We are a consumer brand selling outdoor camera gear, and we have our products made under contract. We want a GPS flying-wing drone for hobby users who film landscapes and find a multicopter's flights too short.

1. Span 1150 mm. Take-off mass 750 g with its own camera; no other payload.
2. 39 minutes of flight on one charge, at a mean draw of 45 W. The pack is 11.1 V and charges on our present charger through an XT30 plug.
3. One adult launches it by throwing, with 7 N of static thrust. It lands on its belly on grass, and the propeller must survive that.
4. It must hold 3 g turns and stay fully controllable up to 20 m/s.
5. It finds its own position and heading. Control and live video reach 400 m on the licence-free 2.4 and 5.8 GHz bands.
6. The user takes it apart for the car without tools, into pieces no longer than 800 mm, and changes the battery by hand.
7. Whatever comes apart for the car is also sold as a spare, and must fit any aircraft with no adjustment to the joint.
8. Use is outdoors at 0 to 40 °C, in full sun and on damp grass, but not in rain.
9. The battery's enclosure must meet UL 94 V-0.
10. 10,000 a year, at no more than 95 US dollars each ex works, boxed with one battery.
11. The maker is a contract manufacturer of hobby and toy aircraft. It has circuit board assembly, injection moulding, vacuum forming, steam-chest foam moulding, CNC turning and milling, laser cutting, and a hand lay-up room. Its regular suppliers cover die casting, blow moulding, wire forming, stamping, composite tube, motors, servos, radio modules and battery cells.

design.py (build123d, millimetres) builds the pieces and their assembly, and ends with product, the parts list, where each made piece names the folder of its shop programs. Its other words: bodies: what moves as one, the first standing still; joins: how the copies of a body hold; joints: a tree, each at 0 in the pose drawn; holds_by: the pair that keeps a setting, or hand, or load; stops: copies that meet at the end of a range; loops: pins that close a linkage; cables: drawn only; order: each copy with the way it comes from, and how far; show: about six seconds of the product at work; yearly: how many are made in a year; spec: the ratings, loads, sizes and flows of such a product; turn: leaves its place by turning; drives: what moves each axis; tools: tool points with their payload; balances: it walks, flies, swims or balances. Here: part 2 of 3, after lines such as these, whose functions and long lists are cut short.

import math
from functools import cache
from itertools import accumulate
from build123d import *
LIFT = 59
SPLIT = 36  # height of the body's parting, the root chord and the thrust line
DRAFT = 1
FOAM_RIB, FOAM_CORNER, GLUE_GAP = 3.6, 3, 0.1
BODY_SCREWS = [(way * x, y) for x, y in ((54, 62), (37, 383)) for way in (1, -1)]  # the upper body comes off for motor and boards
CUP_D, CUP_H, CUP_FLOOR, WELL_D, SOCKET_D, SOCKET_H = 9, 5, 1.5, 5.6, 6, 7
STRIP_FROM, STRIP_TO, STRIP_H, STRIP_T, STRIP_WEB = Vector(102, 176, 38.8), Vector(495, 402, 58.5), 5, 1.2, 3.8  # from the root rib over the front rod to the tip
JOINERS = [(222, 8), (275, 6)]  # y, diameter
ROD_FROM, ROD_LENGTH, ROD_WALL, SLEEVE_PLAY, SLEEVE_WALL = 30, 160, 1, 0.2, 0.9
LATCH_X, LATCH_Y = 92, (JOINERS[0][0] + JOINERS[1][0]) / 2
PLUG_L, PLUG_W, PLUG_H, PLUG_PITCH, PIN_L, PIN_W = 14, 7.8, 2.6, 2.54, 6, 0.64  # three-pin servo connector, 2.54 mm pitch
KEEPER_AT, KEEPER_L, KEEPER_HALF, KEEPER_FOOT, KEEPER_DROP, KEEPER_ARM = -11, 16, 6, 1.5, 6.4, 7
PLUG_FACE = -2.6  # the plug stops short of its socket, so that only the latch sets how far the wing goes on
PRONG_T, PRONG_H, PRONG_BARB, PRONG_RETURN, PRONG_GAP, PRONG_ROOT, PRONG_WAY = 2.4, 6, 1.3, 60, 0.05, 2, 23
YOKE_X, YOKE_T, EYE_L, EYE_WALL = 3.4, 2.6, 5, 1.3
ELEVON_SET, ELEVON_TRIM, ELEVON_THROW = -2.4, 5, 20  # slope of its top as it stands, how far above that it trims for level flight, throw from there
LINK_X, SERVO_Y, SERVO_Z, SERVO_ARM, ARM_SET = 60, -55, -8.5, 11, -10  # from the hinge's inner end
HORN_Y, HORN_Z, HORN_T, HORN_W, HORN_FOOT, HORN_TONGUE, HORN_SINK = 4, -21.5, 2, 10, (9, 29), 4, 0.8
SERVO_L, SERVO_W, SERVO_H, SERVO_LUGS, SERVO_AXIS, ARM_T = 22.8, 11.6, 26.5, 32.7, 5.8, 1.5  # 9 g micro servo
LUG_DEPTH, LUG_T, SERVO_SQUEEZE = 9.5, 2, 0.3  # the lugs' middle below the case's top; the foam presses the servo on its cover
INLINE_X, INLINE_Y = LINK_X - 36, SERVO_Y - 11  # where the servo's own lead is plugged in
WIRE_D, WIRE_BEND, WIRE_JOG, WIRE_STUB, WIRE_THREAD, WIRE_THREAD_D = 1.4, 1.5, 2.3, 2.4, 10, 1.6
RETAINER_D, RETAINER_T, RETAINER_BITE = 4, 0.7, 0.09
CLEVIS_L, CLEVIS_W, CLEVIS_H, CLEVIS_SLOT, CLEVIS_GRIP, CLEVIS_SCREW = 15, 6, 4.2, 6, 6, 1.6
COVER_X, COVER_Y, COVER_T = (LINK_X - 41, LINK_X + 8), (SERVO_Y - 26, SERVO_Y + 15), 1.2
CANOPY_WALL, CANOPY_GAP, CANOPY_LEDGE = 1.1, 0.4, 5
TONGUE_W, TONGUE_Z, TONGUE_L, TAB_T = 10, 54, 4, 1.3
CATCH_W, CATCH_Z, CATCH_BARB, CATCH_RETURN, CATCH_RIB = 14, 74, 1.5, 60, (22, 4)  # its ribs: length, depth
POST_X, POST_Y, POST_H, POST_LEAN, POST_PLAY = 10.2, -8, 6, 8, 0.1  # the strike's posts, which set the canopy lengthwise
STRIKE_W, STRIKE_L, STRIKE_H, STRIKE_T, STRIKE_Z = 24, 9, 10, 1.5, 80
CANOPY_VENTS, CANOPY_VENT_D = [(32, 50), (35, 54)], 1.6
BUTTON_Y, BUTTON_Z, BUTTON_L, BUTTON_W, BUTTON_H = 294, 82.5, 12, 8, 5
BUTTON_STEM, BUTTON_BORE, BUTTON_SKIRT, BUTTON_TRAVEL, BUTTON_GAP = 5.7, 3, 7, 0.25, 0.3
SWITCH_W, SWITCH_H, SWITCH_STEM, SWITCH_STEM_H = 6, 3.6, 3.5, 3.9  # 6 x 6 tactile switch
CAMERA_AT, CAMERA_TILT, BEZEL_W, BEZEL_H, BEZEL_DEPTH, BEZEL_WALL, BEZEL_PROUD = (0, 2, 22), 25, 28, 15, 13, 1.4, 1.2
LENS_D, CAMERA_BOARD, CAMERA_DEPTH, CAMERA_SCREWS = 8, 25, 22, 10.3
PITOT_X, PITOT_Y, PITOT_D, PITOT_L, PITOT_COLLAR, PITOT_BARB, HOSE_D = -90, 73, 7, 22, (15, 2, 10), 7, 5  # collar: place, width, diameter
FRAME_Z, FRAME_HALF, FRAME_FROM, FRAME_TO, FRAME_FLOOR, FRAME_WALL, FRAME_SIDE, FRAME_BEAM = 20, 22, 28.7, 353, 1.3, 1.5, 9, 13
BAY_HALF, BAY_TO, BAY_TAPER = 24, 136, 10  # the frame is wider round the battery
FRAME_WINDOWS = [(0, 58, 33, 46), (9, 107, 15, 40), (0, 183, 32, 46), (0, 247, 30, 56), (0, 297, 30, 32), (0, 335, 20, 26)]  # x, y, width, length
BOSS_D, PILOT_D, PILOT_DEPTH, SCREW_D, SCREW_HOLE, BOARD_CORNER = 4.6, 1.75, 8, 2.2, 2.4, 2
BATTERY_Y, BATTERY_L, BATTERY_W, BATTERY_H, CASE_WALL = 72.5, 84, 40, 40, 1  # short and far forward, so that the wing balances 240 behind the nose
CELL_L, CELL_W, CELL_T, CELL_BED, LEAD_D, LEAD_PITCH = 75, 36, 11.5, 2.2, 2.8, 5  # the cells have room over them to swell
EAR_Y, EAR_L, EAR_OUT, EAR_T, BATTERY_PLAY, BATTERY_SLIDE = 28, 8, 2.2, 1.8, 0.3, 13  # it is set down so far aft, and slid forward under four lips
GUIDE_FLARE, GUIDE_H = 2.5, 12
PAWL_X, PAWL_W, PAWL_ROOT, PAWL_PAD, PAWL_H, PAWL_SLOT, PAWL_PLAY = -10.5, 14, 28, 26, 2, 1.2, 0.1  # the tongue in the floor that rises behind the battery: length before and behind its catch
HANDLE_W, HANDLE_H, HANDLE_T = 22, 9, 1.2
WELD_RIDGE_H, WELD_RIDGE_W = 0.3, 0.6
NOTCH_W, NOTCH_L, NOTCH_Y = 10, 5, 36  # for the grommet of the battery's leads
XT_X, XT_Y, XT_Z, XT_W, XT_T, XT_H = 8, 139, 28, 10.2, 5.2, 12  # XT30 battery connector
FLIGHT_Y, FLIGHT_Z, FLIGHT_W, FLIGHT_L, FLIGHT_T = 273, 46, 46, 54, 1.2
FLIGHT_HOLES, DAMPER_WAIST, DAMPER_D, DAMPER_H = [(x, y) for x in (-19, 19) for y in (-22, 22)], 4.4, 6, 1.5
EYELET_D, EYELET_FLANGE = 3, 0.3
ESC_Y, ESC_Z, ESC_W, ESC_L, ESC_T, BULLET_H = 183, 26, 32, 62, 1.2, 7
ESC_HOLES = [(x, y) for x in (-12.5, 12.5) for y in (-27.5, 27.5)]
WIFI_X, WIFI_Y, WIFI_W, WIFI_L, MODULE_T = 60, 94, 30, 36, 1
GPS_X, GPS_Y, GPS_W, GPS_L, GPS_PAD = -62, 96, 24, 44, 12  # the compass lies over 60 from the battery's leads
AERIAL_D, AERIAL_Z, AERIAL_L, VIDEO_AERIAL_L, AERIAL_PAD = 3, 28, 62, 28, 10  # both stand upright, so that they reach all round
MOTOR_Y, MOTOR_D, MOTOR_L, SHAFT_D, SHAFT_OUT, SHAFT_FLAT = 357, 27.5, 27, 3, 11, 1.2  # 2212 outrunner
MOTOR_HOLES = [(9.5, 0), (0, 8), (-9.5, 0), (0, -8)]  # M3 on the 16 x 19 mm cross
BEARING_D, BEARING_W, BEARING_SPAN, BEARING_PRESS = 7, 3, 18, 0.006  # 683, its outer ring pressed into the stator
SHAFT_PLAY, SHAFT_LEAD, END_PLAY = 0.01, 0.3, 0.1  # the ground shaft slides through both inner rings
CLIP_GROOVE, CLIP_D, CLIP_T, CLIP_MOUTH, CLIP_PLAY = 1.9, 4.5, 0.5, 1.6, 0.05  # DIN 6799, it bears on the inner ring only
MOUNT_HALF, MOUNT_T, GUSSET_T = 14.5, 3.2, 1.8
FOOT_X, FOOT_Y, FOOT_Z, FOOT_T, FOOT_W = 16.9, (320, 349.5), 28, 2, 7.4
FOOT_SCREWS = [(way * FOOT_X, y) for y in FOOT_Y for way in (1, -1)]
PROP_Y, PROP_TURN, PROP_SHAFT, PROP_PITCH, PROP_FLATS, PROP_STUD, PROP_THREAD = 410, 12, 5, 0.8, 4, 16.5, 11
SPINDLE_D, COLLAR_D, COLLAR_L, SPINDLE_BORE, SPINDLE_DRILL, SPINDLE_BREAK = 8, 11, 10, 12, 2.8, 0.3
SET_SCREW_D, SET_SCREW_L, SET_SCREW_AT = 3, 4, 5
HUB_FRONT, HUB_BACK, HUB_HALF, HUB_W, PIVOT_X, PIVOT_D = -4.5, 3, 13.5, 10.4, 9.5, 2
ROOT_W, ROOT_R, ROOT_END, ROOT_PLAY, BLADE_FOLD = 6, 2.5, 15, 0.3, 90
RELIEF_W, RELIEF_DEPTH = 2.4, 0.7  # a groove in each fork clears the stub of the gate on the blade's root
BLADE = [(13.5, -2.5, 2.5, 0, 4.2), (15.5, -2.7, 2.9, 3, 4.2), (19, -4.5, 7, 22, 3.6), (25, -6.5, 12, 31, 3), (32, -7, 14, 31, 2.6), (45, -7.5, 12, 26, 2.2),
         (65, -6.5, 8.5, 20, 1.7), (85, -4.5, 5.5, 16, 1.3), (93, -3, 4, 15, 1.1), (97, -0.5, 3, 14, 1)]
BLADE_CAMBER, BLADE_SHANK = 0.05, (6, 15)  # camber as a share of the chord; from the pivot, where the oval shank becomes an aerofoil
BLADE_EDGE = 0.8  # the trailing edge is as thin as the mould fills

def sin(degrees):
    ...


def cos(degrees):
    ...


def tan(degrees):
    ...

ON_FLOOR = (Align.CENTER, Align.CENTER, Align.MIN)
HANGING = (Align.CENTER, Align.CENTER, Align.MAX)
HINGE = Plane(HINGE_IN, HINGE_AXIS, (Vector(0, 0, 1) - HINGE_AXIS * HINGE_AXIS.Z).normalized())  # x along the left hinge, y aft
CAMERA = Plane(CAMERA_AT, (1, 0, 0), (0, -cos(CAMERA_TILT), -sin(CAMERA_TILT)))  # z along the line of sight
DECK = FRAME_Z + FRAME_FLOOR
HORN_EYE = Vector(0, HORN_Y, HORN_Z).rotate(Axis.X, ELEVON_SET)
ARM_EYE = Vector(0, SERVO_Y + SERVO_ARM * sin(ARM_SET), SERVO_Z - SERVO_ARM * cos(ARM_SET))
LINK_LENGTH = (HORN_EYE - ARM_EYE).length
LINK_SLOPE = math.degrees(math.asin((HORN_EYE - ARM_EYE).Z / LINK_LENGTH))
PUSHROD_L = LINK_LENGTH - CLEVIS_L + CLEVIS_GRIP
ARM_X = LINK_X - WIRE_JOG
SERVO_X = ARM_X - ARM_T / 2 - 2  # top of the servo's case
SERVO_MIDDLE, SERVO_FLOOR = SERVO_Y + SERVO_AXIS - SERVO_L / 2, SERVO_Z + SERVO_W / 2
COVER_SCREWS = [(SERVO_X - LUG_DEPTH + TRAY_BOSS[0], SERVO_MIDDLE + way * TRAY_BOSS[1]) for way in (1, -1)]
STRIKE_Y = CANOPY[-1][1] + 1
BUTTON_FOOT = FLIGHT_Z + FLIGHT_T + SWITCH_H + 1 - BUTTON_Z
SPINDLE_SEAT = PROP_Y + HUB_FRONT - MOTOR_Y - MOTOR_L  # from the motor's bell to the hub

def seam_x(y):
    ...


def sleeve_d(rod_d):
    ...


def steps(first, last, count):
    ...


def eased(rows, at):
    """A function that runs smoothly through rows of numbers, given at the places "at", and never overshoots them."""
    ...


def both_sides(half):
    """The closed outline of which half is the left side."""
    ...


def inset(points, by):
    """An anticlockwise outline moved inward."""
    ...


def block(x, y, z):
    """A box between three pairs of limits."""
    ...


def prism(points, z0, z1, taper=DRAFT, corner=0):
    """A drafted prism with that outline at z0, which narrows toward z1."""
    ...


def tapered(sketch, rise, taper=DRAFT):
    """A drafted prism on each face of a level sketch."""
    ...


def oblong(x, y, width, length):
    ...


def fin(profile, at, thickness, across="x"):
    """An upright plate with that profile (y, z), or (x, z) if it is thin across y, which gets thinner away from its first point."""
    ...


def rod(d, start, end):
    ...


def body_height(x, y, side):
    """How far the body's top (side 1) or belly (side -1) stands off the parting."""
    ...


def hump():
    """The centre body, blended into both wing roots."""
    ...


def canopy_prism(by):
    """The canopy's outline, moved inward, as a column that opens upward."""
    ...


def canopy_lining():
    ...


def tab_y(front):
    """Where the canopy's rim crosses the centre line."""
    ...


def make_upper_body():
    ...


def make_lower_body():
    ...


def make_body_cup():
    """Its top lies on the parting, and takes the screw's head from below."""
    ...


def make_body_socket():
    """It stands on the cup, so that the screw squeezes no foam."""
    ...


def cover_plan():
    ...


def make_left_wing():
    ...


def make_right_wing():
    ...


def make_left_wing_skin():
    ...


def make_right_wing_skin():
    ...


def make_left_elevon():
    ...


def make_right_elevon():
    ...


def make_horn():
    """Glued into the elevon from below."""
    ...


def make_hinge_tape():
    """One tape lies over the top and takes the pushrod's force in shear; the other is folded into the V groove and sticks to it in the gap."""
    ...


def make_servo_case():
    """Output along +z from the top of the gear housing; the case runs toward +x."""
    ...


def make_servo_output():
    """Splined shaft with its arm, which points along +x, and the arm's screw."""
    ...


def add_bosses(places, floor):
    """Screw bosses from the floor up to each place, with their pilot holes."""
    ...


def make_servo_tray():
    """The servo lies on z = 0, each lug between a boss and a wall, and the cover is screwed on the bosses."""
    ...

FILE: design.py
def make_pushrod():
    """Its straight stub passes through the servo arm along x at the origin."""
    with BuildPart() as pushrod:
        with BuildLine() as path:
            FilletPolyline((-WIRE_STUB, 0), (WIRE_JOG, 0), (WIRE_JOG, PUSHROD_L), radius=WIRE_BEND)
        with BuildSketch(Plane.YZ.offset(-WIRE_STUB)):
            Circle(WIRE_D / 2)
        sweep(path=path.line)
        add(rod(WIRE_THREAD_D, (WIRE_JOG, PUSHROD_L - WIRE_THREAD, 0), (WIRE_JOG, PUSHROD_L, 0)))
    return pushrod.part


def make_clevis(thread_d=WIRE_THREAD_D):
    """Its screw passes along x at the origin."""
    with BuildPart() as clevis:
        with BuildSketch(Plane.YZ):
            with Locations((-(CLEVIS_SLOT + 1.5 - CLEVIS_H / 2) / 2, 0)):
                SlotOverall(CLEVIS_SLOT + 1.5 + CLEVIS_H / 2, CLEVIS_H)
            with Locations((-CLEVIS_SLOT, 0)):
                Rectangle(3, CLEVIS_H)
        extrude(amount=CLEVIS_W / 2, both=True)
        add(rod(CLEVIS_H - 0.4, (0, -CLEVIS_L, 0), (0, -CLEVIS_SLOT - 1, 0)))
        Box(HORN_T + 0.4, 2 * CLEVIS_SLOT, 10, mode=Mode.SUBTRACT)
        add([rod(thread_d, (-CLEVIS_W, 0, 0), (CLEVIS_W, 0, 0)), rod(thread_d, (0, -CLEVIS_L, 0), (0, -CLEVIS_SLOT, 0))], mode=Mode.SUBTRACT)
    return clevis.part


def blister(wall, overrun=0):
    """The fairing over the servo arm, or with a wall the room in it."""
    def section(y, half, depth):
        arc = Edge.make_ellipse(depth - wall, half - wall, Plane((ARM_X, y, 0), (0, 0, -1), (0, 1, 0)), start_angle=-80, end_angle=80).translate((0, 0, (depth - wall) * cos(80) - (0 if wall else 0.5)))
        return Wire([arc, Edge.make_line(arc @ 1, arc @ 0)])
    rows = [(COVER_Y[0] + 2 + wall, 4.9, 3), (SERVO_Y - 10, 6.6, 11), (COVER_Y[1] - 1 + overrun, 7.2, 12)]
    return Solid.make_loft([section(*row) for row in rows], ruled=True)


def blister_room():
    return Pos(0, 0, 0.01) * blister(COVER_T, 2)


def cover_blank():
    with BuildPart() as blank:
        add(prism(cover_plan(), 0, -COVER_T, 2, FOAM_CORNER))
        add(blister(0))
        with Locations(*COVER_SCREWS):
            Hole(SCREW_HOLE / 2)
    return blank.part


@cache
def make_left_servo_cover():
    """Its inner face at z = 0 lies on the servo and the tray's bosses."""
    with BuildPart() as cover:
        add(cover_blank())
        add(blister_room(), mode=Mode.SUBTRACT)
    return cover.part


def make_right_servo_cover():
    return mirror(make_left_servo_cover(), Plane.YZ)


# ================================================================ Wing joint (x outboard from the seam, z from the chord plane)
def tube(outer, inner, length):
    """A carbon tube along z with chamfered ends."""
    with BuildPart() as piece:
        Cylinder(outer / 2, length, align=ON_FLOOR)
        chamfer(piece.edges().filter_by(GeomType.CIRCLE), 0.3)
        Cylinder(inner / 2, length, align=ON_FLOOR, mode=Mode.SUBTRACT)
    return piece.part


def sleeve_length(y):
    return 2 * math.floor(seam_x(y) - 1)


def make_front_rod():
    return tube(JOINERS[0][1], JOINERS[0][1] - 2 * ROD_WALL, ROD_LENGTH)


def make_rear_rod():
    return tube(JOINERS[1][1], JOINERS[1][1] - 2 * ROD_WALL, ROD_LENGTH)


def make_front_sleeve():
    y, d = JOINERS[0]
    return tube(sleeve_d(d), d + SLEEVE_PLAY, sleeve_length(y))


def make_rear_sleeve():
    y, d = JOINERS[1]
    return tube(sleeve_d(d), d + SLEEVE_PLAY, sleeve_length(y))


def make_stiffener():
    with BuildPart() as strip:
        with Locations((0.25, 0, 0)):
            Box((STRIP_TO - STRIP_FROM).length, STRIP_T, STRIP_H, align=(Align.MIN, Align.CENTER, Align.CENTER))
    return strip.part


def latch_bores():
    """The eyes for both rods and the tunnel for the servo plug."""
    eyes = [rod(d + GLUE_GAP, (YOKE_X - 1, y - LATCH_Y, 0), (40, y - LATCH_Y, 0)) for y, d in JOINERS]
    return [*eyes, block((PRONG_ROOT - 1, 40), *((-(size + GLUE_GAP) / 2, (size + GLUE_GAP) / 2) for size in (PLUG_W, PLUG_H)))]


def make_wing_latch():
    """The wing's root fitting: one moulding spaces both rods and the servo plug. Two prongs click behind the keeper, and let go at a pull of 20 to 40 N."""
    inner, outer = KEEPER_HALF + PRONG_GAP, KEEPER_HALF + PRONG_GAP + PRONG_T
    catch, barb, root = KEEPER_AT - KEEPER_L / 2 - PRONG_GAP, KEEPER_HALF - PRONG_BARB, YOKE_X + YOKE_T
    crest, tip = catch - (inner - barb) / tan(PRONG_RETURN), catch - 7.5
    with BuildPart() as latch:
        with BuildSketch(mode=Mode.PRIVATE) as plan:
            Polygon((PRONG_ROOT, 0), (PLUG_FACE + PLUG_L, 0), (PLUG_FACE + PLUG_L, PLUG_W / 2 + EYE_WALL), (root, PLUG_W / 2 + EYE_WALL),
                    (root, LATCH_Y - JOINERS[0][0]), (YOKE_X, LATCH_Y - JOINERS[0][0]), (YOKE_X, outer), (tip, outer), (tip, inner + 0.8), (crest - 1, barb), (crest, barb),
                    (catch, inner), (PRONG_ROOT, inner), align=None)
            mirror(about=Plane.XZ)
        for way in (1, -1):
            add(tapered(plan.sketch, way * PRONG_H / 2, 0.6))
        add([rod(d + GLUE_GAP + 2 * EYE_WALL, (YOKE_X - 0.1, y - LATCH_Y, 0), (YOKE_X + EYE_L, y - LATCH_Y, 0)) for y, d in JOINERS])
        add(latch_bores(), mode=Mode.SUBTRACT)
    return latch.part


def make_keeper():
    """Alike at both ends, so that it serves both sides. Its saddles find the sleeves, and its channel holds the servo socket between them."""
    top, foot, wall = PLUG_H / 2 + 1, KEEPER_FOOT - KEEPER_DROP, KEEPER_HALF - PLUG_W / 2 - GLUE_GAP / 2
    saddles = [(y - LATCH_Y, sleeve_d(d) + GLUE_GAP) for y, d in JOINERS]
    ends = [y + math.copysign(d / 2 + 1.7, y) for y, d in saddles]
    with BuildPart() as keeper:
        add([prism(oblong(0, 0, KEEPER_L + 2, PRONG_WAY - 3), -KEEPER_DROP, foot, 2, 2), prism(oblong(0, sum(ends) / 2, KEEPER_ARM, ends[1] - ends[0]), -KEEPER_DROP, foot, 2, 1)])
        add([prism(oblong(0, way * (KEEPER_HALF - wall / 2), KEEPER_L, wall), foot, top, 0.6) for way in (1, -1)])
        for way in (1, -1):
            add(prism(oblong(way * (PLUG_L / 2 - 2.5), 0, 1.2, PLUG_W + 1), foot, -PLUG_H / 2, 1))
            add(prism(oblong(way * (PLUG_L / 2 + 0.48), 0, 0.96, PLUG_W + 1), foot, 0.4 - PLUG_H / 2, 0.6))
        for y, d in saddles:
            add(prism(oblong(0, y, 2, d + 3), foot, -1, 0.6))
            add(rod(d, (-KEEPER_ARM, y, 0), (KEEPER_ARM, y, 0)), mode=Mode.SUBTRACT)
    return keeper.part


def pin_taper(x, size, length, end_size):
    """A square taper along -x at each of the connector's three pins."""
    return [Solid.make_loft([Wire.make_rect(s, s, Plane((at, k * PLUG_PITCH, 0), (0, 1, 0), (1, 0, 0))) for at, s in ((x, size), (x - length, end_size))], ruled=True) for k in (-1, 0, 1)]


def make_wing_plug():
    """Its face at x = 0; the pins are pointed."""
    with BuildPart() as plug:
        add(block((0, PLUG_L), (-PLUG_W / 2, PLUG_W / 2), (-PLUG_H / 2, PLUG_H / 2)))
        with GridLocations(0, PLUG_PITCH, 1, 3):
            Box(PIN_L - 0.6, PIN_W, PIN_W, align=(Align.MAX, Align.CENTER, Align.CENTER))
        add(pin_taper(0.6 - PIN_L, PIN_W, 0.6, 0.25))
    return plug.part


def make_wing_socket():
    """Its face at x = 0; a funnel leads each pin in."""
    with BuildPart() as socket:
        add(block((-PLUG_L, 0), (-PLUG_W / 2, PLUG_W / 2), (-PLUG_H / 2, PLUG_H / 2)))
        with GridLocations(0, PLUG_PITCH, 1, 3):
            Box(PIN_L + 1, PIN_W + 0.06, PIN_W - 0.03, align=(Align.MAX, Align.CENTER, Align.CENTER), mode=Mode.SUBTRACT)  # its contacts grip the pins
        add(pin_taper(0, 1.7, 1, 0.5), mode=Mode.SUBTRACT)
    return socket.part


# ================================================================ Canopy, button, camera, pitot tube
def canopy_tabs():
    """The tongue that hooks under the nose; the ribbed catch that clicks in behind and lets go at a lift of about 9 N; the two fins that stand behind the strike's posts."""
    def roof(y, x=0):
        return SPLIT + body_height(x, y, 1) - CANOPY_WALL + 0.2
    front, back, reach, toe = tab_y(True) - 0.3, tab_y(False) + 0.3, STRIKE_Y + CATCH_BARB, TONGUE_Z - GLUE_GAP
    tongue = [(front, roof(front) - 0.3), (front - 0.15, toe), (front - TONGUE_L, toe), (front - TONGUE_L, toe - 1), (front - TONGUE_L + 1, toe - TAB_T),
              (front + TAB_T - 0.15, toe - TAB_T), (front + TAB_T + 0.6, roof(front + TAB_T + 0.6) - 0.3)]
    ramp = lambda y: (y, CATCH_Z - 0.05 - (y - STRIKE_Y) / tan(CATCH_RETURN))
    catch = [(back - 0.1, roof(back)), (back - TAB_T - 0.3, roof(back - TAB_T - 0.3)), (back - TAB_T + 0.2, CATCH_Z - 5), (back + 0.1, CATCH_Z - 5),
             (reach, CATCH_Z - 1.5), ramp(reach), ramp(back + 0.1)]
    with BuildPart() as tabs:
        for profile, width in ((tongue, TONGUE_W), (catch, CATCH_W)):
            with BuildSketch(Plane.YZ):
                Polygon(*profile, align=None)
            extrude(amount=width / 2, both=True)
        (length, depth), rib_x, root = CATCH_RIB, CATCH_W / 2 - 1, back - TAB_T + 0.1
        rib = [*((y, roof(y, rib_x) + 0.1) for y in steps(root - length, root, 4)), (root, roof(root) - depth), (root - length + 0.2, roof(root - length, rib_x) - 0.8)]
        edge = lambda z: STRIKE_Y + POST_Y + POST_PLAY - (z - STRIKE_Z) * tan(POST_LEAN)
        high, low = roof(STRIKE_Y + POST_Y - 2, POST_X), STRIKE_Z + STRIKE_T + 0.5
        stop = [(edge(high), high), (edge(low + 2), low + 2), (edge(low) + 1, low), (root - 1.4, low), (root - 1, roof(root - 1, POST_X))]
        add([fin(profile, way * x, thickness) for profile, x, thickness in ((rib, rib_x, 1), (stop, POST_X, 1.2)) for way in (1, -1)])
    return tabs.part.solids()


def canopy_vents():
    return [rod(CANOPY_VENT_D, (way * x, y, 55), (way * x, y, 85)) for x, y in CANOPY_VENTS for way in (1, -1)]


@cache
def canopy_blank():
    with BuildPart() as blank:
        add(canopy_prism(0))
        add(hump(), mode=Mode.INTERSECT)
    return blank.part


def make_canopy():
    with BuildPart() as canopy:
        add(canopy_blank())
        add(canopy_lining(), mode=Mode.SUBTRACT)
        add(canopy_tabs())
        add(canopy_vents(), mode=Mode.SUBTRACT)
    return canopy.part


def make_canopy_strike():
    """The hard edge that the catch clicks under, and two posts that keep the canopy from sliding forward off it."""
    drop, sole = CATCH_Z - STRIKE_Z, STRIKE_W - 2 * POST_X
    post = [(POST_Y - 2.6, 0), (POST_Y, 0), (POST_Y - (POST_H - 1.5) * tan(POST_LEAN), POST_H - 1.5), (POST_Y - 1.8, POST_H), (POST_Y - 2.5, POST_H)]
    with BuildPart() as strike:
        with BuildSketch(Plane.YZ):
            Polygon((0, 0), (STRIKE_L, 0), (STRIKE_L - 0.1, STRIKE_T), (STRIKE_T + 0.1, STRIKE_T), (STRIKE_T, STRIKE_H), (0.9, STRIKE_H), (0.1, STRIKE_H - 2), align=None)
        extrude(amount=STRIKE_W / 2, both=True)
        add(prism(oblong(0, STRIKE_L / 2, STRIKE_W, 2 * STRIKE_L), 0, STRIKE_H, 0.6), mode=Mode.INTERSECT)
        add(prism(oblong(0, 1, CATCH_W + 2, 2), 0, drop, 0.6))
        for way in (1, -1):
            add([prism(oblong(way * POST_X, (POST_Y - 2) / 2, sole - 0.2, 4 - POST_Y), 0, STRIKE_T, 0.6), fin(post, way * POST_X, sole - 0.8)])
    return strike.part


def button_core():
    cored = BUTTON_H / 2 - BUTTON_FOOT
    return Solid.make_cone(BUTTON_BORE / 2, BUTTON_BORE / 2 - cored * tan(0.55), cored, Plane((0, 0, BUTTON_FOOT)))


def make_power_button():
    """A clear cap with a sloping front, lit from below, on a hollow stem that is glued on the switch. Its skirt runs in the upper body, which lifts off over it."""
    with BuildPart() as button:
        with BuildSketch() as base:
            SlotOverall(BUTTON_L, BUTTON_W, rotation=90)
        with BuildSketch(Plane((0, 2, BUTTON_H))):
            SlotOverall(BUTTON_L - 5, BUTTON_W - 2.5, rotation=90)
        loft()
        add(tapered(base.sketch, -BUTTON_SKIRT))
        with BuildSketch(Plane.XY.offset(-BUTTON_SKIRT), mode=Mode.PRIVATE) as pockets:
            SlotOverall(BUTTON_L - 2.3, BUTTON_W - 2.3, rotation=90)
            Rectangle(BUTTON_W, BUTTON_STEM + 0.8, mode=Mode.SUBTRACT)
        add(tapered(pockets.sketch, BUTTON_SKIRT - 1, 0.6), mode=Mode.SUBTRACT)
        with Locations((0, 0, BUTTON_FOOT)):
            Cone(BUTTON_STEM / 2, BUTTON_STEM / 2 - BUTTON_FOOT * tan(0.55), -BUTTON_FOOT, align=ON_FLOOR)
            Cylinder(SWITCH_STEM / 2 + 0.03, SWITCH_STEM_H - 1, align=ON_FLOOR, mode=Mode.SUBTRACT)
        add(button_core(), mode=Mode.SUBTRACT)
    return button.part


def make_switch_body():
    with BuildPart() as body:
        Box(SWITCH_W, SWITCH_W, SWITCH_H, align=ON_FLOOR)
        with Locations((0, 0, SWITCH_H - 2 - BUTTON_TRAVEL)):
            Cylinder(SWITCH_STEM / 2 + 0.55, 1 + BUTTON_TRAVEL, align=ON_FLOOR, mode=Mode.SUBTRACT)
            Cylinder(SWITCH_STEM / 2 + 0.05, 3, align=ON_FLOOR, mode=Mode.SUBTRACT)
    return body.part


def make_switch_plunger():
    with BuildPart() as plunger:
        with Locations((0, 0, SWITCH_H - 2)):
            Cylinder(SWITCH_STEM / 2 + 0.5, 1, align=ON_FLOOR)
            Cylinder(SWITCH_STEM / 2, 2 + SWITCH_STEM_H, align=ON_FLOOR)
    return plunger.part


def chin(depth):
    """The body's skin as the camera sees it, moved back by depth."""
    return Pos(0, 0, -depth) * CAMERA.location.inverse() * hump()


def bezel_column(wall):
    return prism(oblong(0, 0, BEZEL_W + 0.3 - 2 * wall, BEZEL_H + 0.3 - 2 * wall), -BEZEL_DEPTH, 8, 0.8, 2.4 - wall)


@cache
def bezel_blank():
    with BuildPart() as blank:
        add(bezel_column(0))
        add(chin(-BEZEL_PROUD), mode=Mode.INTERSECT)
    return blank.part


def bezel_bosses():
    return [Solid.make_cone(BOSS_D / 2 - 0.2, BOSS_D / 2 + 0.2, CAMERA_DEPTH + 3, Plane((way * CAMERA_SCREWS, 0, -CAMERA_DEPTH), (way, 0, 0))) for way in (1, -1)]


def bezel_pilots():
    return [rod(PILOT_D, (way * CAMERA_SCREWS, 0, -CAMERA_DEPTH - 1), (way * CAMERA_SCREWS, 0, 8 - CAMERA_DEPTH)) for way in (1, -1)]


@cache
def bezel_room():
    with BuildPart() as room:
        add(Pos(0, 0, -1) * bezel_column(BEZEL_WALL))
        add(chin(BEZEL_WALL + 0.2 - BEZEL_PROUD), mode=Mode.INTERSECT)
        add(bezel_bosses(), mode=Mode.SUBTRACT)
        add([prism(oblong(way * (CAMERA_SCREWS + 2.5), 0, 5, BOSS_D - 0.9), -BEZEL_DEPTH, 8, -0.6) for way in (1, -1)], mode=Mode.SUBTRACT)  # webs to the wall
    return room.part


def lens_hole():
    return Solid.make_cone(LENS_D / 2 + 0.15, LENS_D / 2 + 0.5, 14, Plane((0, 0, -7)))


def make_camera_surround():
    """z along the line of sight; its face follows the chin."""
    with BuildPart() as surround:
        add(bezel_blank())
        add(bezel_room(), mode=Mode.SUBTRACT)
        add([boss & block((-20, 20), (-20, 20), (-CAMERA_DEPTH, -BEZEL_DEPTH)) for boss in bezel_bosses()])
        add([lens_hole(), *bezel_pilots()], mode=Mode.SUBTRACT)
    return surround.part


def make_camera():
    with BuildPart() as camera:
        with Locations((0, 0, -CAMERA_DEPTH)):
            Box(CAMERA_BOARD, CAMERA_BOARD, MODULE_T, align=HANGING)
            Box(12, 11, 6, align=ON_FLOOR)
            Cylinder(LENS_D / 2, CAMERA_DEPTH, align=ON_FLOOR)
            with GridLocations(2 * CAMERA_SCREWS, 0, 2, 1):
                Cylinder(SCREW_HOLE / 2, MODULE_T, align=HANGING, mode=Mode.SUBTRACT)
        with Locations((0, 7, -CAMERA_DEPTH - MODULE_T)):
            Box(11, 4, 2, align=HANGING)
        with Locations((0, 0, 4.5)):
            Sphere(5, mode=Mode.SUBTRACT)
    return camera.part


def make_pitot_tube():
    """Mouth at the origin, hose barb toward +z."""
    place, width, collar = PITOT_COLLAR
    end = PITOT_L + PITOT_BARB
    with BuildPart() as pitot:
        with BuildSketch(Plane.XZ):
            Polygon((2, 0), (PITOT_D / 2 - 0.8, 0), (PITOT_D / 2 - 0.15, 0.8), (PITOT_D / 2, place), (collar / 2, place), (collar / 2, place + width), (PITOT_D / 2, place + width),
                    (PITOT_D / 2 - 0.1, PITOT_L), (1.9, PITOT_L), (1.75, end), (0.75, end), (0.65, PITOT_L - 2), (1.75, PITOT_L - 2), align=None)
        revolve(axis=Axis.Z)
    return pitot.part


# ================================================================ Centre frame, boards and battery
def frame_bosses():
    """x, y and top of each screw boss."""
    return [*((x, FLIGHT_Y + y, FLIGHT_Z - DAMPER_H - EYELET_FLANGE) for x, y in FLIGHT_HOLES),
            *((x, ESC_Y + y, ESC_Z) for x, y in ESC_HOLES), *((x, y, FOOT_Z) for x, y in FOOT_SCREWS)]


def lip_underside(y):
    """The profile (y, z) under the lip at y, which opens aft."""
    z = DECK + EAR_T + BATTERY_PLAY
    return [(y - EAR_L / 2, z), (y + EAR_L / 2 - 2, z), (y + EAR_L / 2, z + 1)]


def lip_windows():
    """The core rises through the floor to form the underside of each lip."""
    inner, outer = BATTERY_W / 2, BAY_HALF - FRAME_WALL + 0.15
    return [fin([(y + EAR_L / 2 + 0.4, FRAME_Z), (y - EAR_L / 2 - 0.4, FRAME_Z), *lip_underside(y)], way * (inner + outer) / 2, outer - inner)
            for way in (1, -1) for y in (BATTERY_Y - EAR_Y, BATTERY_Y + EAR_Y)]


def post_cores():
    """Tall bosses are cored from below."""
    return [Solid.make_cone(1.3, 0.9, z - FRAME_Z - 9.5, Plane((x, y, FRAME_Z))) for x, y, z in frame_bosses() if z > SPLIT]

def make_frame():
    side_x, beam_from, bay_face = FRAME_HALF - FRAME_WALL / 2, JOINERS[1][0] + 6, BAY_HALF - FRAME_WALL
    outer = [(BAY_HALF, FRAME_FROM), (BAY_HALF, BAY_TO), (FRAME_HALF, BAY_TO + BAY_TAPER), (FRAME_HALF, FRAME_TO)]
    ears, catch = (BATTERY_Y - EAR_Y, BATTERY_Y + EAR_Y), BATTERY_Y + BATTERY_L / 2 + PAWL_PLAY
    with BuildPart() as frame:
        with BuildSketch(Plane.XY.offset(FRAME_Z)):
            Polygon(*inset(both_sides(outer), -0.15), align=None)
            with Locations(*((0, y + BATTERY_SLIDE) for y in ears)):
                RectangleRounded(2 * (bay_face + GUIDE_FLARE + 1), 4, 1)
            for x, y, width, long in FRAME_WINDOWS:
                with Locations((x, y)):
                    RectangleRounded(width, long, 4, mode=Mode.SUBTRACT)
            # The slot round the pawl
            with Locations((PAWL_X, catch - PAWL_ROOT)):
                RectangleRounded(PAWL_W + 2 * PAWL_SLOT, PAWL_ROOT + PAWL_PAD + PAWL_SLOT, 0.5, align=(Align.CENTER, Align.MIN), mode=Mode.SUBTRACT)
                Rectangle(PAWL_W, PAWL_ROOT + PAWL_PAD, align=(Align.CENTER, Align.MIN))
        extrude(amount=FRAME_FLOOR)
        # Side walls and the battery's front stop
        add(prism(both_sides(outer), DECK, FRAME_Z + FRAME_SIDE))
        add(prism(both_sides([(x - FRAME_WALL, y) for x, y in [(BAY_HALF, FRAME_FROM + FRAME_WALL), *outer[1:3], (FRAME_HALF, FRAME_TO + 1)]]), DECK, FRAME_Z + FRAME_SIDE + 1, -DRAFT), mode=Mode.SUBTRACT)
        # Taller under the motor, where ribs tie them to its bosses
        add([prism(oblong(x, (beam_from + FRAME_TO) / 2, FRAME_WALL, FRAME_TO - beam_from), DECK, FRAME_Z + FRAME_BEAM) for x in (side_x, -side_x)])
        add([prism(oblong(math.copysign((FOOT_X + side_x) / 2, x), y, side_x - FOOT_X, FRAME_WALL), DECK, FOOT_Z) for x, y in FOOT_SCREWS])
        add([prism(oblong(0, y, 2 * FOOT_X, FRAME_WALL), DECK, FOOT_Z - 4) for y in FOOT_Y])
        # Saddles for the sleeves
        add([prism(oblong(way * (side_x - 0.3), y, FRAME_WALL + 0.7, sleeve_d(d) + 7), DECK, SPLIT + 2, 0.8) for way in (1, -1) for y, d in JOINERS])
        add([rod(sleeve_d(d) + GLUE_GAP, (-30, y, SPLIT), (30, y, SPLIT)) for y, d in JOINERS], mode=Mode.SUBTRACT)
        add([prism(oblong(0, y, 60, sleeve_d(d) + GLUE_GAP), SPLIT - 0.5, SPLIT + 3, -10) for y, d in JOINERS], mode=Mode.SUBTRACT)
        # For each ear of the battery a rigid lip, and a flared guide where it is set down
        guide = [(bay_face + 0.1, DECK), (bay_face + 0.2, FRAME_Z + FRAME_SIDE - 1), (bay_face + GUIDE_FLARE, DECK + GUIDE_H), (bay_face + GUIDE_FLARE + 0.7, DECK + GUIDE_H), (bay_face + GUIDE_FLARE + 0.9, DECK)]
        for way in (1, -1):
            for y in ears:
                (front, z), _, (back, _) = under = lip_underside(y)
                inner = BATTERY_W / 2 + BATTERY_PLAY
                add(fin([*under, (back - 0.1, z + 1.9), (front + 0.1, z + 2.4)], way * (inner + bay_face + 0.3) / 2, bay_face + 0.3 - inner))
                add(fin([(way * x, z) for x, z in guide], y + BATTERY_SLIDE, FRAME_WALL, "y"))
        # The pawl's catch, and the ribs of its thumb pad
        add(fin([(catch, DECK), (catch + 0.03, DECK + PAWL_H), (catch + 1.2, DECK + PAWL_H), (catch + 3, DECK)], PAWL_X, PAWL_W - 0.4))
        add([prism(oblong(PAWL_X, catch + PAWL_PAD - y, PAWL_W - 2, 1.2), DECK, DECK + 1, 5) for y in (1.5, 4.5, 7.5)])
        # Cradle for the battery socket, open aft for its leads
        add([*(prism(oblong(XT_X + way * (XT_W / 2 + 0.8), XT_Y, 1.6, XT_T + 3.4), DECK, XT_Z + XT_H - 4, 0.6) for way in (1, -1)),
             *(prism(oblong(XT_X + way * (XT_W / 2 - 0.2), XT_Y - 0.5, 1.6, XT_T + 1), DECK, XT_Z, 0.6) for way in (1, -1)),
             prism(oblong(XT_X, XT_Y - XT_T / 2 - 0.75, XT_W + 2, 1.5), DECK, XT_Z + XT_H - 4.5, 0.6)])
        add_bosses(frame_bosses(), DECK)
        add([*lip_windows(), *post_cores()], mode=Mode.SUBTRACT)
    return frame.part


def bare_board(width, length, thickness, holes, hole_d):
    with BuildPart() as board:
        with BuildSketch():
            RectangleRounded(width, length, BOARD_CORNER)
            with Locations(*holes):
                Circle(hole_d / 2, mode=Mode.SUBTRACT)
        extrude(amount=thickness)
    return board.part


def make_flight_board():
    return bare_board(FLIGHT_W, FLIGHT_L, FLIGHT_T, FLIGHT_HOLES, DAMPER_WAIST)


def make_speed_controller():
    return bare_board(ESC_W, ESC_L, ESC_T, ESC_HOLES, SCREW_HOLE)


def make_damper():
    with BuildPart() as damper:
        with Locations((0, 0, -DAMPER_H), (0, 0, FLIGHT_T)):
            Cylinder(DAMPER_D / 2, DAMPER_H, align=ON_FLOOR)
        Cylinder(DAMPER_WAIST / 2, FLIGHT_T, align=ON_FLOOR)
        Hole(EYELET_D / 2)
    return damper.part


def make_eyelet():
    """The screw is tightened on it, so the damper stays soft."""
    with BuildPart() as eyelet:
        with Locations((0, 0, -DAMPER_H)):
            Cylinder(EYELET_D / 2, FLIGHT_T + 2 * DAMPER_H, align=ON_FLOOR)
            Cylinder(BOSS_D / 2, EYELET_FLANGE, align=HANGING)
        Hole(SCREW_HOLE / 2)
    return eyelet.part


def make_gps_module():
    with BuildPart() as gps:
        with BuildSketch():
            RectangleRounded(GPS_L, GPS_W, BOARD_CORNER)
        extrude(amount=MODULE_T)
        with Locations((0, 0, MODULE_T)):
            Box(20, 20, 4, align=ON_FLOOR)  # ceramic patch
        with Locations((3, -1, 0)):
            Box(12, 16, 2.4, align=HANGING)  # receiver
        with Locations((-10, -6, 0)):
            Box(3, 3, 1, align=HANGING)  # compass
        with Locations((-9, 9.7, 0)):
            Box(8, 4.5, 3, align=HANGING)
    return gps.part


def make_video_module():
    with BuildPart() as video:
        with BuildSketch():
            RectangleRounded(WIFI_W, WIFI_L, BOARD_CORNER)
        extrude(amount=MODULE_T)
        with Locations((-5, 5, MODULE_T)):
            Box(16, 18, 2.2, align=ON_FLOOR)  # WiFi and encoder under a can
        with Locations((6.5, -10, MODULE_T)):
            Box(14, 11, 1.8, align=ON_FLOOR)  # microSD slot
        with Locations((9, 6, MODULE_T)):
            Box(6, 4.5, 3, align=ON_FLOOR)
    return video.part


def make_aerial(length=AERIAL_L):
    with BuildPart() as aerial:
        Cylinder(AERIAL_D / 2, length, align=ON_FLOOR)
    return aerial.part


def case_plan(wall=0):
    """The battery case's outline at its rim, which stands on the lid."""
    return oblong(0, 0, BATTERY_W - 2 * wall, BATTERY_L - 2 * wall)


def lead_notch():
    """The leads leave through the case's top."""
    return prism(oblong(XT_X, NOTCH_Y, NOTCH_W + 0.1, NOTCH_L + 0.1), BATTERY_H - CASE_WALL - 1, BATTERY_H, 2)


def make_grommet():
    """Pressed into the case's top, it grips the two leads."""
    with BuildPart() as grommet:
        Box(NOTCH_W, NOTCH_L, CASE_WALL + 0.1)
        with Locations(*((0, 0, way * (CASE_WALL + 1.1) / 2) for way in (1, -1))):
            Box(NOTCH_W + 1.4, NOTCH_L + 1.4, 1)
        with GridLocations(LEAD_PITCH, 0, 2, 1):
            Hole(LEAD_D / 2)
    return grommet.part


def case_room():
    with BuildPart() as room:
        add(prism(case_plan(CASE_WALL), CASE_WALL, BATTERY_H - CASE_WALL, 0.6, 1))
        fillet(room.edges().group_by(Axis.Z)[-1], CASE_WALL / 2)
    return room.part


def make_battery_case():
    """Open below, with a handle on top."""
    with BuildPart() as case:
        add(prism(case_plan(), CASE_WALL, BATTERY_H, 0.6, 2))
        fillet(case.edges().group_by(Axis.Z)[-1], 1.3 * CASE_WALL)
        add([case_room(), lead_notch()], mode=Mode.SUBTRACT)
        half, top = HANDLE_W / 2, BATTERY_H + HANDLE_H
        add(fin([(half, BATTERY_H), (half - 1, top - 2), (half - 3, top), (3 - half, top), (1 - half, top - 2), (-half, BATTERY_H)], 0, HANDLE_T, "y"))
    return case.part


def lid_recess():
    return prism(case_plan(2 * CASE_WALL + 0.2), 0, CELL_BED - CASE_WALL, 10, 0.6)


def weld_ridge():
    """The energy director that the lid is moulded with, under the middle of the case's rim. It melts into the seam."""
    with BuildPart() as ridge:
        with BuildSketch(Plane.XY.offset(CASE_WALL), mode=Mode.PRIVATE) as rim:
            RectangleRounded(BATTERY_W - CASE_WALL, BATTERY_L - CASE_WALL, 1.5)
        with BuildSketch(Plane.XZ), Locations(((BATTERY_W - CASE_WALL) / 2, CASE_WALL)):
            Polygon((-WELD_RIDGE_W / 2, 0), (WELD_RIDGE_W / 2, 0), (0, WELD_RIDGE_H), align=None)
        sweep(path=rim.wire())
    return ridge.part


def make_battery_lid():
    """It closes the case from below and carries the four ears; the cells' raised bed stiffens it and locates it for the ultrasonic weld."""
    with BuildPart() as lid:
        add(prism(case_plan(), 0, CASE_WALL, 1, 2))
        add(prism(case_plan(CASE_WALL + 0.1), CASE_WALL, CELL_BED, 2, 1.2))
        add(lid_recess(), mode=Mode.SUBTRACT)
        for way in (1, -1):
            for y in (EAR_Y, -EAR_Y):
                root, tip = BATTERY_W / 2 + 0.1, BATTERY_W / 2 + EAR_OUT
                ear = [(way * x, y + along) for x, along in ((root, -EAR_L / 2), (tip - 1, -EAR_L / 2), (tip, 1.5 - EAR_L / 2), (tip, EAR_L / 2), (root, EAR_L / 2))]
                add([prism(ear[::way], 0, EAR_T, 1), prism(oblong(way * root, y, 2, EAR_L), 0, CASE_WALL, 1)])
    return lid.part


def make_cell():
    with BuildPart() as cell:
        with BuildSketch(Plane.XZ):
            RectangleRounded(CELL_W, CELL_T, 1.5, align=(Align.CENTER, Align.MIN))
        extrude(amount=CELL_L / 2, both=True)
    return cell.part


def make_protection_board():
    with BuildPart() as board:
        Box(CELL_W - 2, MODULE_T, 34, align=(Align.CENTER, Align.MIN, Align.MIN))
        with Locations((0, MODULE_T, 8)), GridLocations(8, 0, 4, 1):
            Box(5, 1.5, 6, align=(Align.CENTER, Align.MIN, Align.CENTER))
    return board.part


def xt_outline(less):
    """XT30 housing, keyed by two cut corners."""
    w, t = XT_W / 2 - less, XT_T / 2 - less
    return [(-w, -t), (w - 1, -t), (w, 1 - t), (w, t - 1), (w - 1, t), (-w, t)]


def make_battery_socket():
    with BuildPart() as socket:
        add(prism(xt_outline(0), 0, XT_H, 0))
        add(prism(xt_outline(0.6), XT_H - 6, XT_H, 0), mode=Mode.SUBTRACT)
        with GridLocations(LEAD_PITCH, 0, 2, 1):
            Cylinder(1.2, 3.5, align=HANGING)
            Cylinder(1, XT_H - 1, align=ON_FLOOR)
    return socket.part


def make_battery_plug():
    with BuildPart() as plug:
        add(prism(xt_outline(0), 0, XT_H - 4, 0))
        add(prism(xt_outline(0.63), -5.9, 0, 0))
        with GridLocations(LEAD_PITCH, 0, 2, 1):
            Cylinder(1.02, 6, align=HANGING, mode=Mode.SUBTRACT)
    return plug.part


# ================================================================ Propeller drive (z aft along the shaft)
def mount_holes():
    """From the motor's face through the plate: shaft, screws and cooling air."""
    holes = [((0, 0), CLIP_D + 2), *((place, 3.3) for place in MOTOR_HOLES), *(((10 * cos(turn), 10 * sin(turn)), 4.4) for turn in range(45, 360, 90))]
    return [rod(d, (x, 1, z), (x, -MOUNT_T - 0.5, z)) for (x, z), d in holes]


def plate_t(z):
    """The mount's plate is thickest at the feet."""
    return MOUNT_T - abs(z - FOOT_Z + SPLIT) * tan(0.6)


def make_motor_mount():
    """A cradle: the motor's face at y = 0, z up from the thrust line. Two deep gussets carry the plate on long feet."""
    sole, toe = FOOT_Z - SPLIT, FOOT_Y[0] - 3 - MOTOR_Y
    top, bottom, gusset_x = MOUNT_HALF - 0.5, 1 - MOUNT_HALF, MOUNT_HALF - GUSSET_T / 2
    with BuildPart() as mount:
        with BuildSketch(Plane.XZ):
            Polygon(*both_sides([(0, bottom), (6, bottom), (MOUNT_HALF, sole), (MOUNT_HALF - 0.3, top - 1), (MOUNT_HALF - 1.3, top), (4.8, top), (4.4, top - 3), (0, top - 3)]), align=None)
        extrude(amount=MOUNT_T)
        with BuildSketch(Plane.YZ):
            Polygon((0, -MOUNT_HALF), (0, MOUNT_HALF), *((-plate_t(z), z) for z in (MOUNT_HALF, sole, -MOUNT_HALF)), align=None)
        extrude(amount=MOUNT_HALF + 1, both=True, mode=Mode.INTERSECT)
        for way in (1, -1):
            add(prism(oblong(way * (MOUNT_HALF - GUSSET_T + FOOT_W / 2), (toe - 0.5) / 2, FOOT_W, -toe - 0.5), sole, sole + FOOT_T))
            add(fin([(toe + 0.3, sole + 1), (-1, sole + 1), (-1, top - 1.5), (-MOUNT_T - 2, top - 1.5), (toe + 0.5, sole + FOOT_T + 3)], way * (gusset_x - 0.05), GUSSET_T - 0.2))
        add(mount_holes(), mode=Mode.SUBTRACT)
        with Locations(*((x, y - MOTOR_Y, sole) for x, y in FOOT_SCREWS)):
            Cylinder(SCREW_HOLE / 2, FOOT_T, align=ON_FLOOR, mode=Mode.SUBTRACT)
    return mount.part


def make_motor_stator():
    """Base, bearing tube and twelve wound teeth."""
    with BuildPart() as stator:
        Cylinder(MOTOR_D / 2, 4.5, align=ON_FLOOR)
        Cylinder(4.5, BEARING_SPAN + BEARING_W, align=ON_FLOOR)
        with BuildSketch(Plane.XY.offset(8)):
            Circle(11.3)
            Circle(10.3, mode=Mode.SUBTRACT)
            with PolarLocations(11, 12, 15):
                Rectangle(3, 1.4, mode=Mode.SUBTRACT)
            with PolarLocations(8, 12):
                Rectangle(5.4, 1.6)
            Circle(6)
        extrude(amount=12)
        with Locations((0, 0, 6.5)), PolarLocations(8.3, 12):
            Box(3.4, 3.2, 15, align=ON_FLOOR)
        Hole(BEARING_D / 2 - 0.6)
        with Locations((0, 0, 0), (0, 0, BEARING_SPAN)):
            Cylinder((BEARING_D - BEARING_PRESS) / 2, BEARING_W, align=ON_FLOOR, mode=Mode.SUBTRACT)
        with Locations(*MOTOR_HOLES):
            Cylinder(1.5, 4.5, align=ON_FLOOR, mode=Mode.SUBTRACT)
        with PolarLocations(10.5, 4, 45):
            Cylinder(2.2, 4.5, align=ON_FLOOR, mode=Mode.SUBTRACT)
    return stator.part


def make_motor_rotor():
    """Bell with fourteen magnets, and shaft with its lead-in, clip groove and a flat."""
    top, journal, end, stub = BEARING_SPAN + BEARING_W, (SHAFT_D - SHAFT_PLAY) / 2, MOTOR_L + SHAFT_OUT, SHAFT_D / 2 - 0.01
    tail, groove_from, groove_to = -2, -END_PLAY - CLIP_T, CLIP_PLAY - END_PLAY
    with BuildPart() as rotor:
        with BuildSketch(Plane.XZ):
            Polygon((0, tail), (journal - SHAFT_LEAD, tail), (journal, tail + SHAFT_LEAD),
                    (journal, groove_from), (CLIP_GROOVE / 2, groove_from), (CLIP_GROOVE / 2, groove_to), (journal, groove_to), (journal, top), (2.1, top), (2.1, top + 2.5),
                    (12.9, top + 2.5), (12.9, 5.5), (MOTOR_D / 2, 5.5), (MOTOR_D / 2, MOTOR_L - 2), (10, MOTOR_L), (stub, MOTOR_L), (stub, end - 0.2), (stub - 0.2, end),
                    (0, end), align=None)
        revolve(axis=Axis.Z)
        with Locations((0, 0, 8)), PolarLocations(12.3, 14):
            Box(1.4, 4, 12, align=ON_FLOOR)
        with Locations((0, 0, top + 1)), PolarLocations(8.6, 6):
            Cylinder(2.5, 6, align=ON_FLOOR, mode=Mode.SUBTRACT)
        add(block((SHAFT_FLAT, SHAFT_D), (-SHAFT_D, SHAFT_D), (MOTOR_L + 2, end)), mode=Mode.SUBTRACT)
    return rotor.part


def make_spindle():
    """The thrust presses its face (z = 0) on the bell."""
    end, drilled = SPINDLE_SEAT + PROP_STUD, SPINDLE_BORE + 1
    with BuildPart() as spindle:
        with BuildSketch(Plane.XZ):
            Polygon((SHAFT_D / 2 + SPINDLE_BREAK, 0), (COLLAR_D / 2 - SPINDLE_BREAK, 0), (COLLAR_D / 2, SPINDLE_BREAK), (COLLAR_D / 2, COLLAR_L), (SPINDLE_D / 2, COLLAR_L + (COLLAR_D - SPINDLE_D) / 2),
                    (SPINDLE_D / 2, SPINDLE_SEAT), (PROP_SHAFT / 2, SPINDLE_SEAT), (PROP_SHAFT / 2, end - 2 * SPINDLE_BREAK), (PROP_SHAFT / 2 - 2 * SPINDLE_BREAK, end), (0, end),
                    (0, drilled + SPINDLE_DRILL / 2 / tan(59)), (SPINDLE_DRILL / 2, drilled), (SPINDLE_DRILL / 2, SPINDLE_BORE), (SHAFT_D / 2, SPINDLE_BORE), (SHAFT_D / 2, SPINDLE_BREAK), align=None)
        revolve(axis=Axis.Z)
        with Locations((0, 0, SPINDLE_SEAT)), GridLocations(0, PROP_FLATS + 2, 1, 2):
            Box(SPINDLE_D, 2, PROP_STUD, align=ON_FLOOR, mode=Mode.SUBTRACT)
        add(rod(SET_SCREW_D, (0.3, 0, SET_SCREW_AT), (COLLAR_D, 0, SET_SCREW_AT)), mode=Mode.SUBTRACT)
    return spindle.part


def pivot_holes():
    return [rod(PIVOT_D + 0.1, (way * PIVOT_X, -HUB_W, 0), (way * PIVOT_X, HUB_W, 0)) for way in (1, -1)]


def make_hub():
    """A fork for each blade; the fork's floor stops the blade open, its inner wall folded."""
    with BuildPart() as hub:
        with BuildSketch(Plane.XZ) as side:
            with Locations((0, (HUB_FRONT + HUB_BACK) / 2)):
                Rectangle(2 * HUB_HALF, HUB_BACK - HUB_FRONT)
            fillet(side.vertices().group_by(Axis.Y)[-1], HUB_BACK)
        extrude(amount=HUB_W / 2, both=True)
        add(prism(oblong(0, 0, 2 * HUB_HALF, HUB_W), HUB_FRONT, HUB_BACK, 0.6, 1), mode=Mode.INTERSECT)
        for way in (1, -1):
            add(prism(oblong(way * (PIVOT_X - ROOT_R + 4.9), 0, 10, ROOT_W + ROOT_PLAY), -ROOT_R - 0.05, HUB_BACK + 1, -0.6), mode=Mode.SUBTRACT)
            inner, outer = PIVOT_X - ROOT_R - RELIEF_DEPTH, PIVOT_X + RELIEF_W / 2
            add(prism(oblong(way * (inner + outer) / 2, 0, outer - inner, RELIEF_W), -ROOT_R - RELIEF_DEPTH, HUB_BACK + 1, -0.6), mode=Mode.SUBTRACT)
        with BuildSketch(Plane.XY.offset(HUB_FRONT)):
            Circle(PROP_SHAFT / 2 + 0.02)
            Rectangle(10, PROP_FLATS + 0.06, mode=Mode.INTERSECT)
        extrude(amount=HUB_BACK - HUB_FRONT, taper=-0.6, mode=Mode.SUBTRACT)
        add(pivot_holes(), mode=Mode.SUBTRACT)
    return hub.part


def blade_rows():
    """The sections from the pivot, closer together at the root."""
    rows = [(r - PIVOT_X, *rest) for r, *rest in BLADE]
    row, root, tip = eased(rows, [row[0] for row in rows]), rows[0][0], rows[-1][0]
    return [row(root + (tip - root) * u * (0.3 + 0.7 * u)) for u in steps(0, 1, 26)]


def blade_pin_hole():
    return rod(PIVOT_D + 0.15, (0, -ROOT_W, 0), (0, ROOT_W, 0))


def blade_profile(u, x, lead, trail, pitch, thickness):
    """y and z of the mean line at the share u of the chord, and half the thickness there. The convex face looks forward."""
    foil = min(max((x - BLADE_SHANK[0]) / (BLADE_SHANK[1] - BLADE_SHANK[0]), 0), 1)
    y = lead + (trail - lead) * u
    oval = (4 * u * (1 - u)) ** 0.35 * thickness / 2
    naca = 5 * thickness * (0.297 * math.sqrt(u) - 0.126 * u - 0.352 * u ** 2 + 0.284 * u ** 3 - 0.103 * u ** 4)
    return y, y * tan(pitch) - foil * BLADE_CAMBER * (trail - lead) / cos(pitch) ** 2 * 4 * u * (1 - u), (1 - foil) * oval + foil * naca * 0.88 + u * BLADE_EDGE / 2 / cos(pitch)


def make_blade():
    """Pivot along y at the origin, span along +x, leading edge toward -y and forward."""
    def section(row):
        spots = [blade_profile((1 - cos(turn)) / 2, *row) for turn in range(0, 181, 20)]
        points = [*((row[0], y, z + half) for y, z, half in spots[:0:-1]), *((row[0], y, z - half) for y, z, half in spots)]
        return Wire([Edge.make_spline(points, parameters=list(range(len(points)))), Edge.make_line(points[-1], points[0])])
    with BuildPart() as blade:
        with BuildSketch(Plane.XZ):
            Circle(ROOT_R)
            Rectangle(ROOT_END - PIVOT_X, 2 * ROOT_R, align=(Align.MIN, Align.CENTER))
        extrude(amount=ROOT_W / 2, both=True)
        add(Solid.make_loft([section(row) for row in blade_rows()]))
        add(blade_pin_hole(), mode=Mode.SUBTRACT)
    return blade.part


# ================================================================ Standard parts
def pan_screw(d, length, head_d, head_h, point):
    with BuildPart() as screw:
        with BuildSketch(Plane.XZ):
            Polygon((0, -length), (0.2 if point else d / 2 - 0.12 * d, -length), (d / 2, (0.8 if point else 0.12) * d - length), (d / 2, 0), (head_d / 2, 0), (head_d / 2, head_h / 2),
                    (head_d * 0.31, head_h), (0, head_h), align=None)
        revolve(axis=Axis.Z)
        with Locations((0, 0, head_h)), PolarLocations(0, 2, angular_range=180):
            Box(head_d / 2, d / 4, head_h / 2, align=HANGING, mode=Mode.SUBTRACT)
    return screw.part


def socket_screw(d, length, key, head_d=0, head_h=0):
    """A cap screw, or without a head a set screw."""
    with BuildPart() as screw:
        Cylinder(d / 2, length, align=HANGING)
        chamfer(screw.edges().sort_by(Axis.Z)[0], 0.12 * d)
        if head_d:
            Cylinder(head_d / 2, head_h, align=ON_FLOOR)
        with BuildSketch(Plane.XY.offset(head_h)):
            RegularPolygon(key / 2, 6, major_radius=False)
        extrude(amount=-d / 2, mode=Mode.SUBTRACT)
    return screw.part


def hex_nut(d, flats, height, collar=0):
    """With a collar, a lock nut."""
    with BuildPart() as nut:
        with BuildSketch():
            RegularPolygon(flats / 2, 6, major_radius=False)
        extrude(amount=height)
        if collar:
            with Locations((0, 0, height)):
                Cone(flats * 0.47, flats * 0.4, collar, align=ON_FLOOR)
        Hole(d / 2)
    return nut.part


def washer(bore, outside, thickness):
    with BuildPart() as disc:
        Cylinder(outside / 2, thickness, align=ON_FLOOR)
        Hole(bore / 2)
    return disc.part


def make_shaft_clip():
    with BuildPart() as clip:
        add(washer(CLIP_GROOVE, CLIP_D, CLIP_T))
        Box(4, CLIP_MOUTH, 2, align=(Align.MIN, Align.CENTER, Align.CENTER), mode=Mode.SUBTRACT)
    return clip.part


# ================================================================ Places
def opposite(place, flip="x"):
    """The place on the right wing that matches one on the left, for a piece that is mirrored, or even, across its own axis "flip"."""
    plane, other = Plane(place), lambda v: Vector(-v.X, v.Y, v.Z)
    return Plane(other(plane.origin), other(plane.x_dir) * (-1 if flip == "x" else 1), other(plane.z_dir) * (-1 if flip == "z" else 1)).location


def pair(place, flip="x"):
    return [place, opposite(place, flip)]


def arm_turn(elevon_turn):
    """How far the servo arm turns when the elevon turns so far."""
    reach = HORN_EYE.rotate(Axis.X, elevon_turn) - Vector(0, SERVO_Y, SERVO_Z)
    opening = math.acos((SERVO_ARM ** 2 + reach.length ** 2 - LINK_LENGTH ** 2) / (2 * SERVO_ARM * reach.length))
    return math.degrees(math.atan2(reach.Y, -reach.Z) - opening) - ARM_SET


AIRFRAME = Pos(0, 0, LIFT)
ELEVON_AT = HINGE.location * Rot(ELEVON_SET, 0, 0)
SERVO_AT = HINGE.location * Plane((SERVO_X, SERVO_Y, SERVO_Z), (0, -1, 0), (1, 0, 0)).location
ARM_AT = HINGE.location * Plane((SERVO_X, SERVO_Y, SERVO_Z), (0, sin(ARM_SET), -cos(ARM_SET)), (1, 0, 0)).location
PUSHROD_AT = HINGE.location * Pos(ARM_X, ARM_EYE.Y, ARM_EYE.Z) * Rot(LINK_SLOPE, 0, 0)
CLEVIS_AT = HINGE.location * Pos(LINK_X, HORN_EYE.Y, HORN_EYE.Z) * Rot(LINK_SLOPE, 0, 0)
COVER_AT = HINGE.location * Pos(0, 0, SERVO_Z - SERVO_W / 2)
TRAY_AT = HINGE.location * Pos(SERVO_X - LUG_DEPTH, SERVO_MIDDLE, SERVO_FLOOR) * Rot(180, 0, 0)
INLINE_AT = HINGE.location * Plane((INLINE_X, INLINE_Y, SERVO_FLOOR - SERVO_SQUEEZE - PLUG_W / 2), (0, -1, 0), (1, 0, 0)).location
LATCH_AT = Pos(LATCH_X, LATCH_Y, SPLIT)
RETAINER_AT = PUSHROD_AT * Pos(-ARM_T / 2 - 0.1, 0, 0) * Rot(0, -90, 0)
MOTOR_AT = Plane((0, MOTOR_Y, SPLIT), (1, 0, 0), (0, 1, 0)).location
PROP = Plane((0, PROP_Y, SPLIT), (sin(PROP_TURN), 0, cos(PROP_TURN)), (0, 1, 0))
ROTOR_AT = PROP.location * Pos(0, 0, MOTOR_Y - PROP_Y)
SPINDLE_AT = ROTOR_AT * Pos(0, 0, MOTOR_L)
BLADES_AT = [PROP.location * Rot(0, 0, turn) * Pos(PIVOT_X, 0, 0) for turn in (0, 180)]
FORK_FACE = HUB_W / 2 + HUB_FRONT * tan(0.6)
BATTERY_AT = Pos(0, BATTERY_Y, DECK)
CELLS_Y = (CELL_L - BATTERY_L) / 2 + CASE_WALL + 1.5
GROMMET_AT = BATTERY_AT * Pos(XT_X, NOTCH_Y, BATTERY_H - CASE_WALL / 2)
SWITCH_AT = Pos(0, BUTTON_Y, FLIGHT_Z + FLIGHT_T)

if __name__ == "__main__":
    short_screw, long_screw = pan_screw(SCREW_D, 6.5, 4.2, 1.8, True), pan_screw(SCREW_D, 9.5, 4.2, 1.8, True)
    motor_screw, pivot_screw, pivot_nut = pan_screw(3, 6, 5.6, 2.4, False), socket_screw(PIVOT_D, 14, 1.5, 3.8, 2), hex_nut(PIVOT_D, 4, 1.6, 0.6)
    inner_ring, outer_ring = washer(SHAFT_D, 4.3, BEARING_W), washer(4.6, BEARING_D, BEARING_W)
    horn, tape, servo, output, pushrod, clevis, pin = make_horn(), make_hinge_tape(), make_servo_case(), make_servo_output(), make_pushrod(), make_clevis(), pan_screw(CLEVIS_SCREW, 6, 3.2, 1.3, False)
    front_rod, rear_rod, stiffener, latch, keeper = make_front_rod(), make_rear_rod(), make_stiffener(), make_wing_latch(), make_keeper()
    plug, socket, damper, cell, blade = make_wing_plug(), make_wing_socket(), make_damper(), make_cell(), make_blade()
    retainer = washer(WIRE_D - RETAINER_BITE, RETAINER_D, RETAINER_T)
    cup, body_socket, tray, eyelet, rod_nut = make_body_cup(), make_body_socket(), make_servo_tray(), make_eyelet(), hex_nut(WIRE_THREAD_D, 3.2, 1.3)
    (front_y, _), (rear_y, _) = JOINERS
    assembly = Compound(children=[
        AIRFRAME * make_lower_body(),  # Lower body-1
        AIRFRAME * make_upper_body(),  # Upper body-1
        AIRFRAME * make_canopy(),  # Canopy-1
        AIRFRAME * Pos(0, STRIKE_Y, STRIKE_Z) * make_canopy_strike(),  # Canopy strike-1
        *[AIRFRAME * Pos(x, y, SPLIT) * cup for x, y in BODY_SCREWS],  # Body cup
        *[AIRFRAME * Pos(x, y, SPLIT) * body_socket for x, y in BODY_SCREWS],  # Body socket
        *[AIRFRAME * Pos(x, y, SPLIT - CUP_FLOOR) * Rot(180, 0, 0) * short_screw for x, y in BODY_SCREWS],  # Short screw
        AIRFRAME * make_left_wing(),  # Left wing-1
        AIRFRAME * make_right_wing(),  # Right wing-1
        AIRFRAME * make_left_wing_skin(),  # Left wing skin-1
        AIRFRAME * make_right_wing_skin(),  # Right wing skin-1
        AIRFRAME * ELEVON_AT * make_left_elevon(),  # Left elevon-1
        AIRFRAME * opposite(ELEVON_AT) * make_right_elevon(),  # Right elevon-1
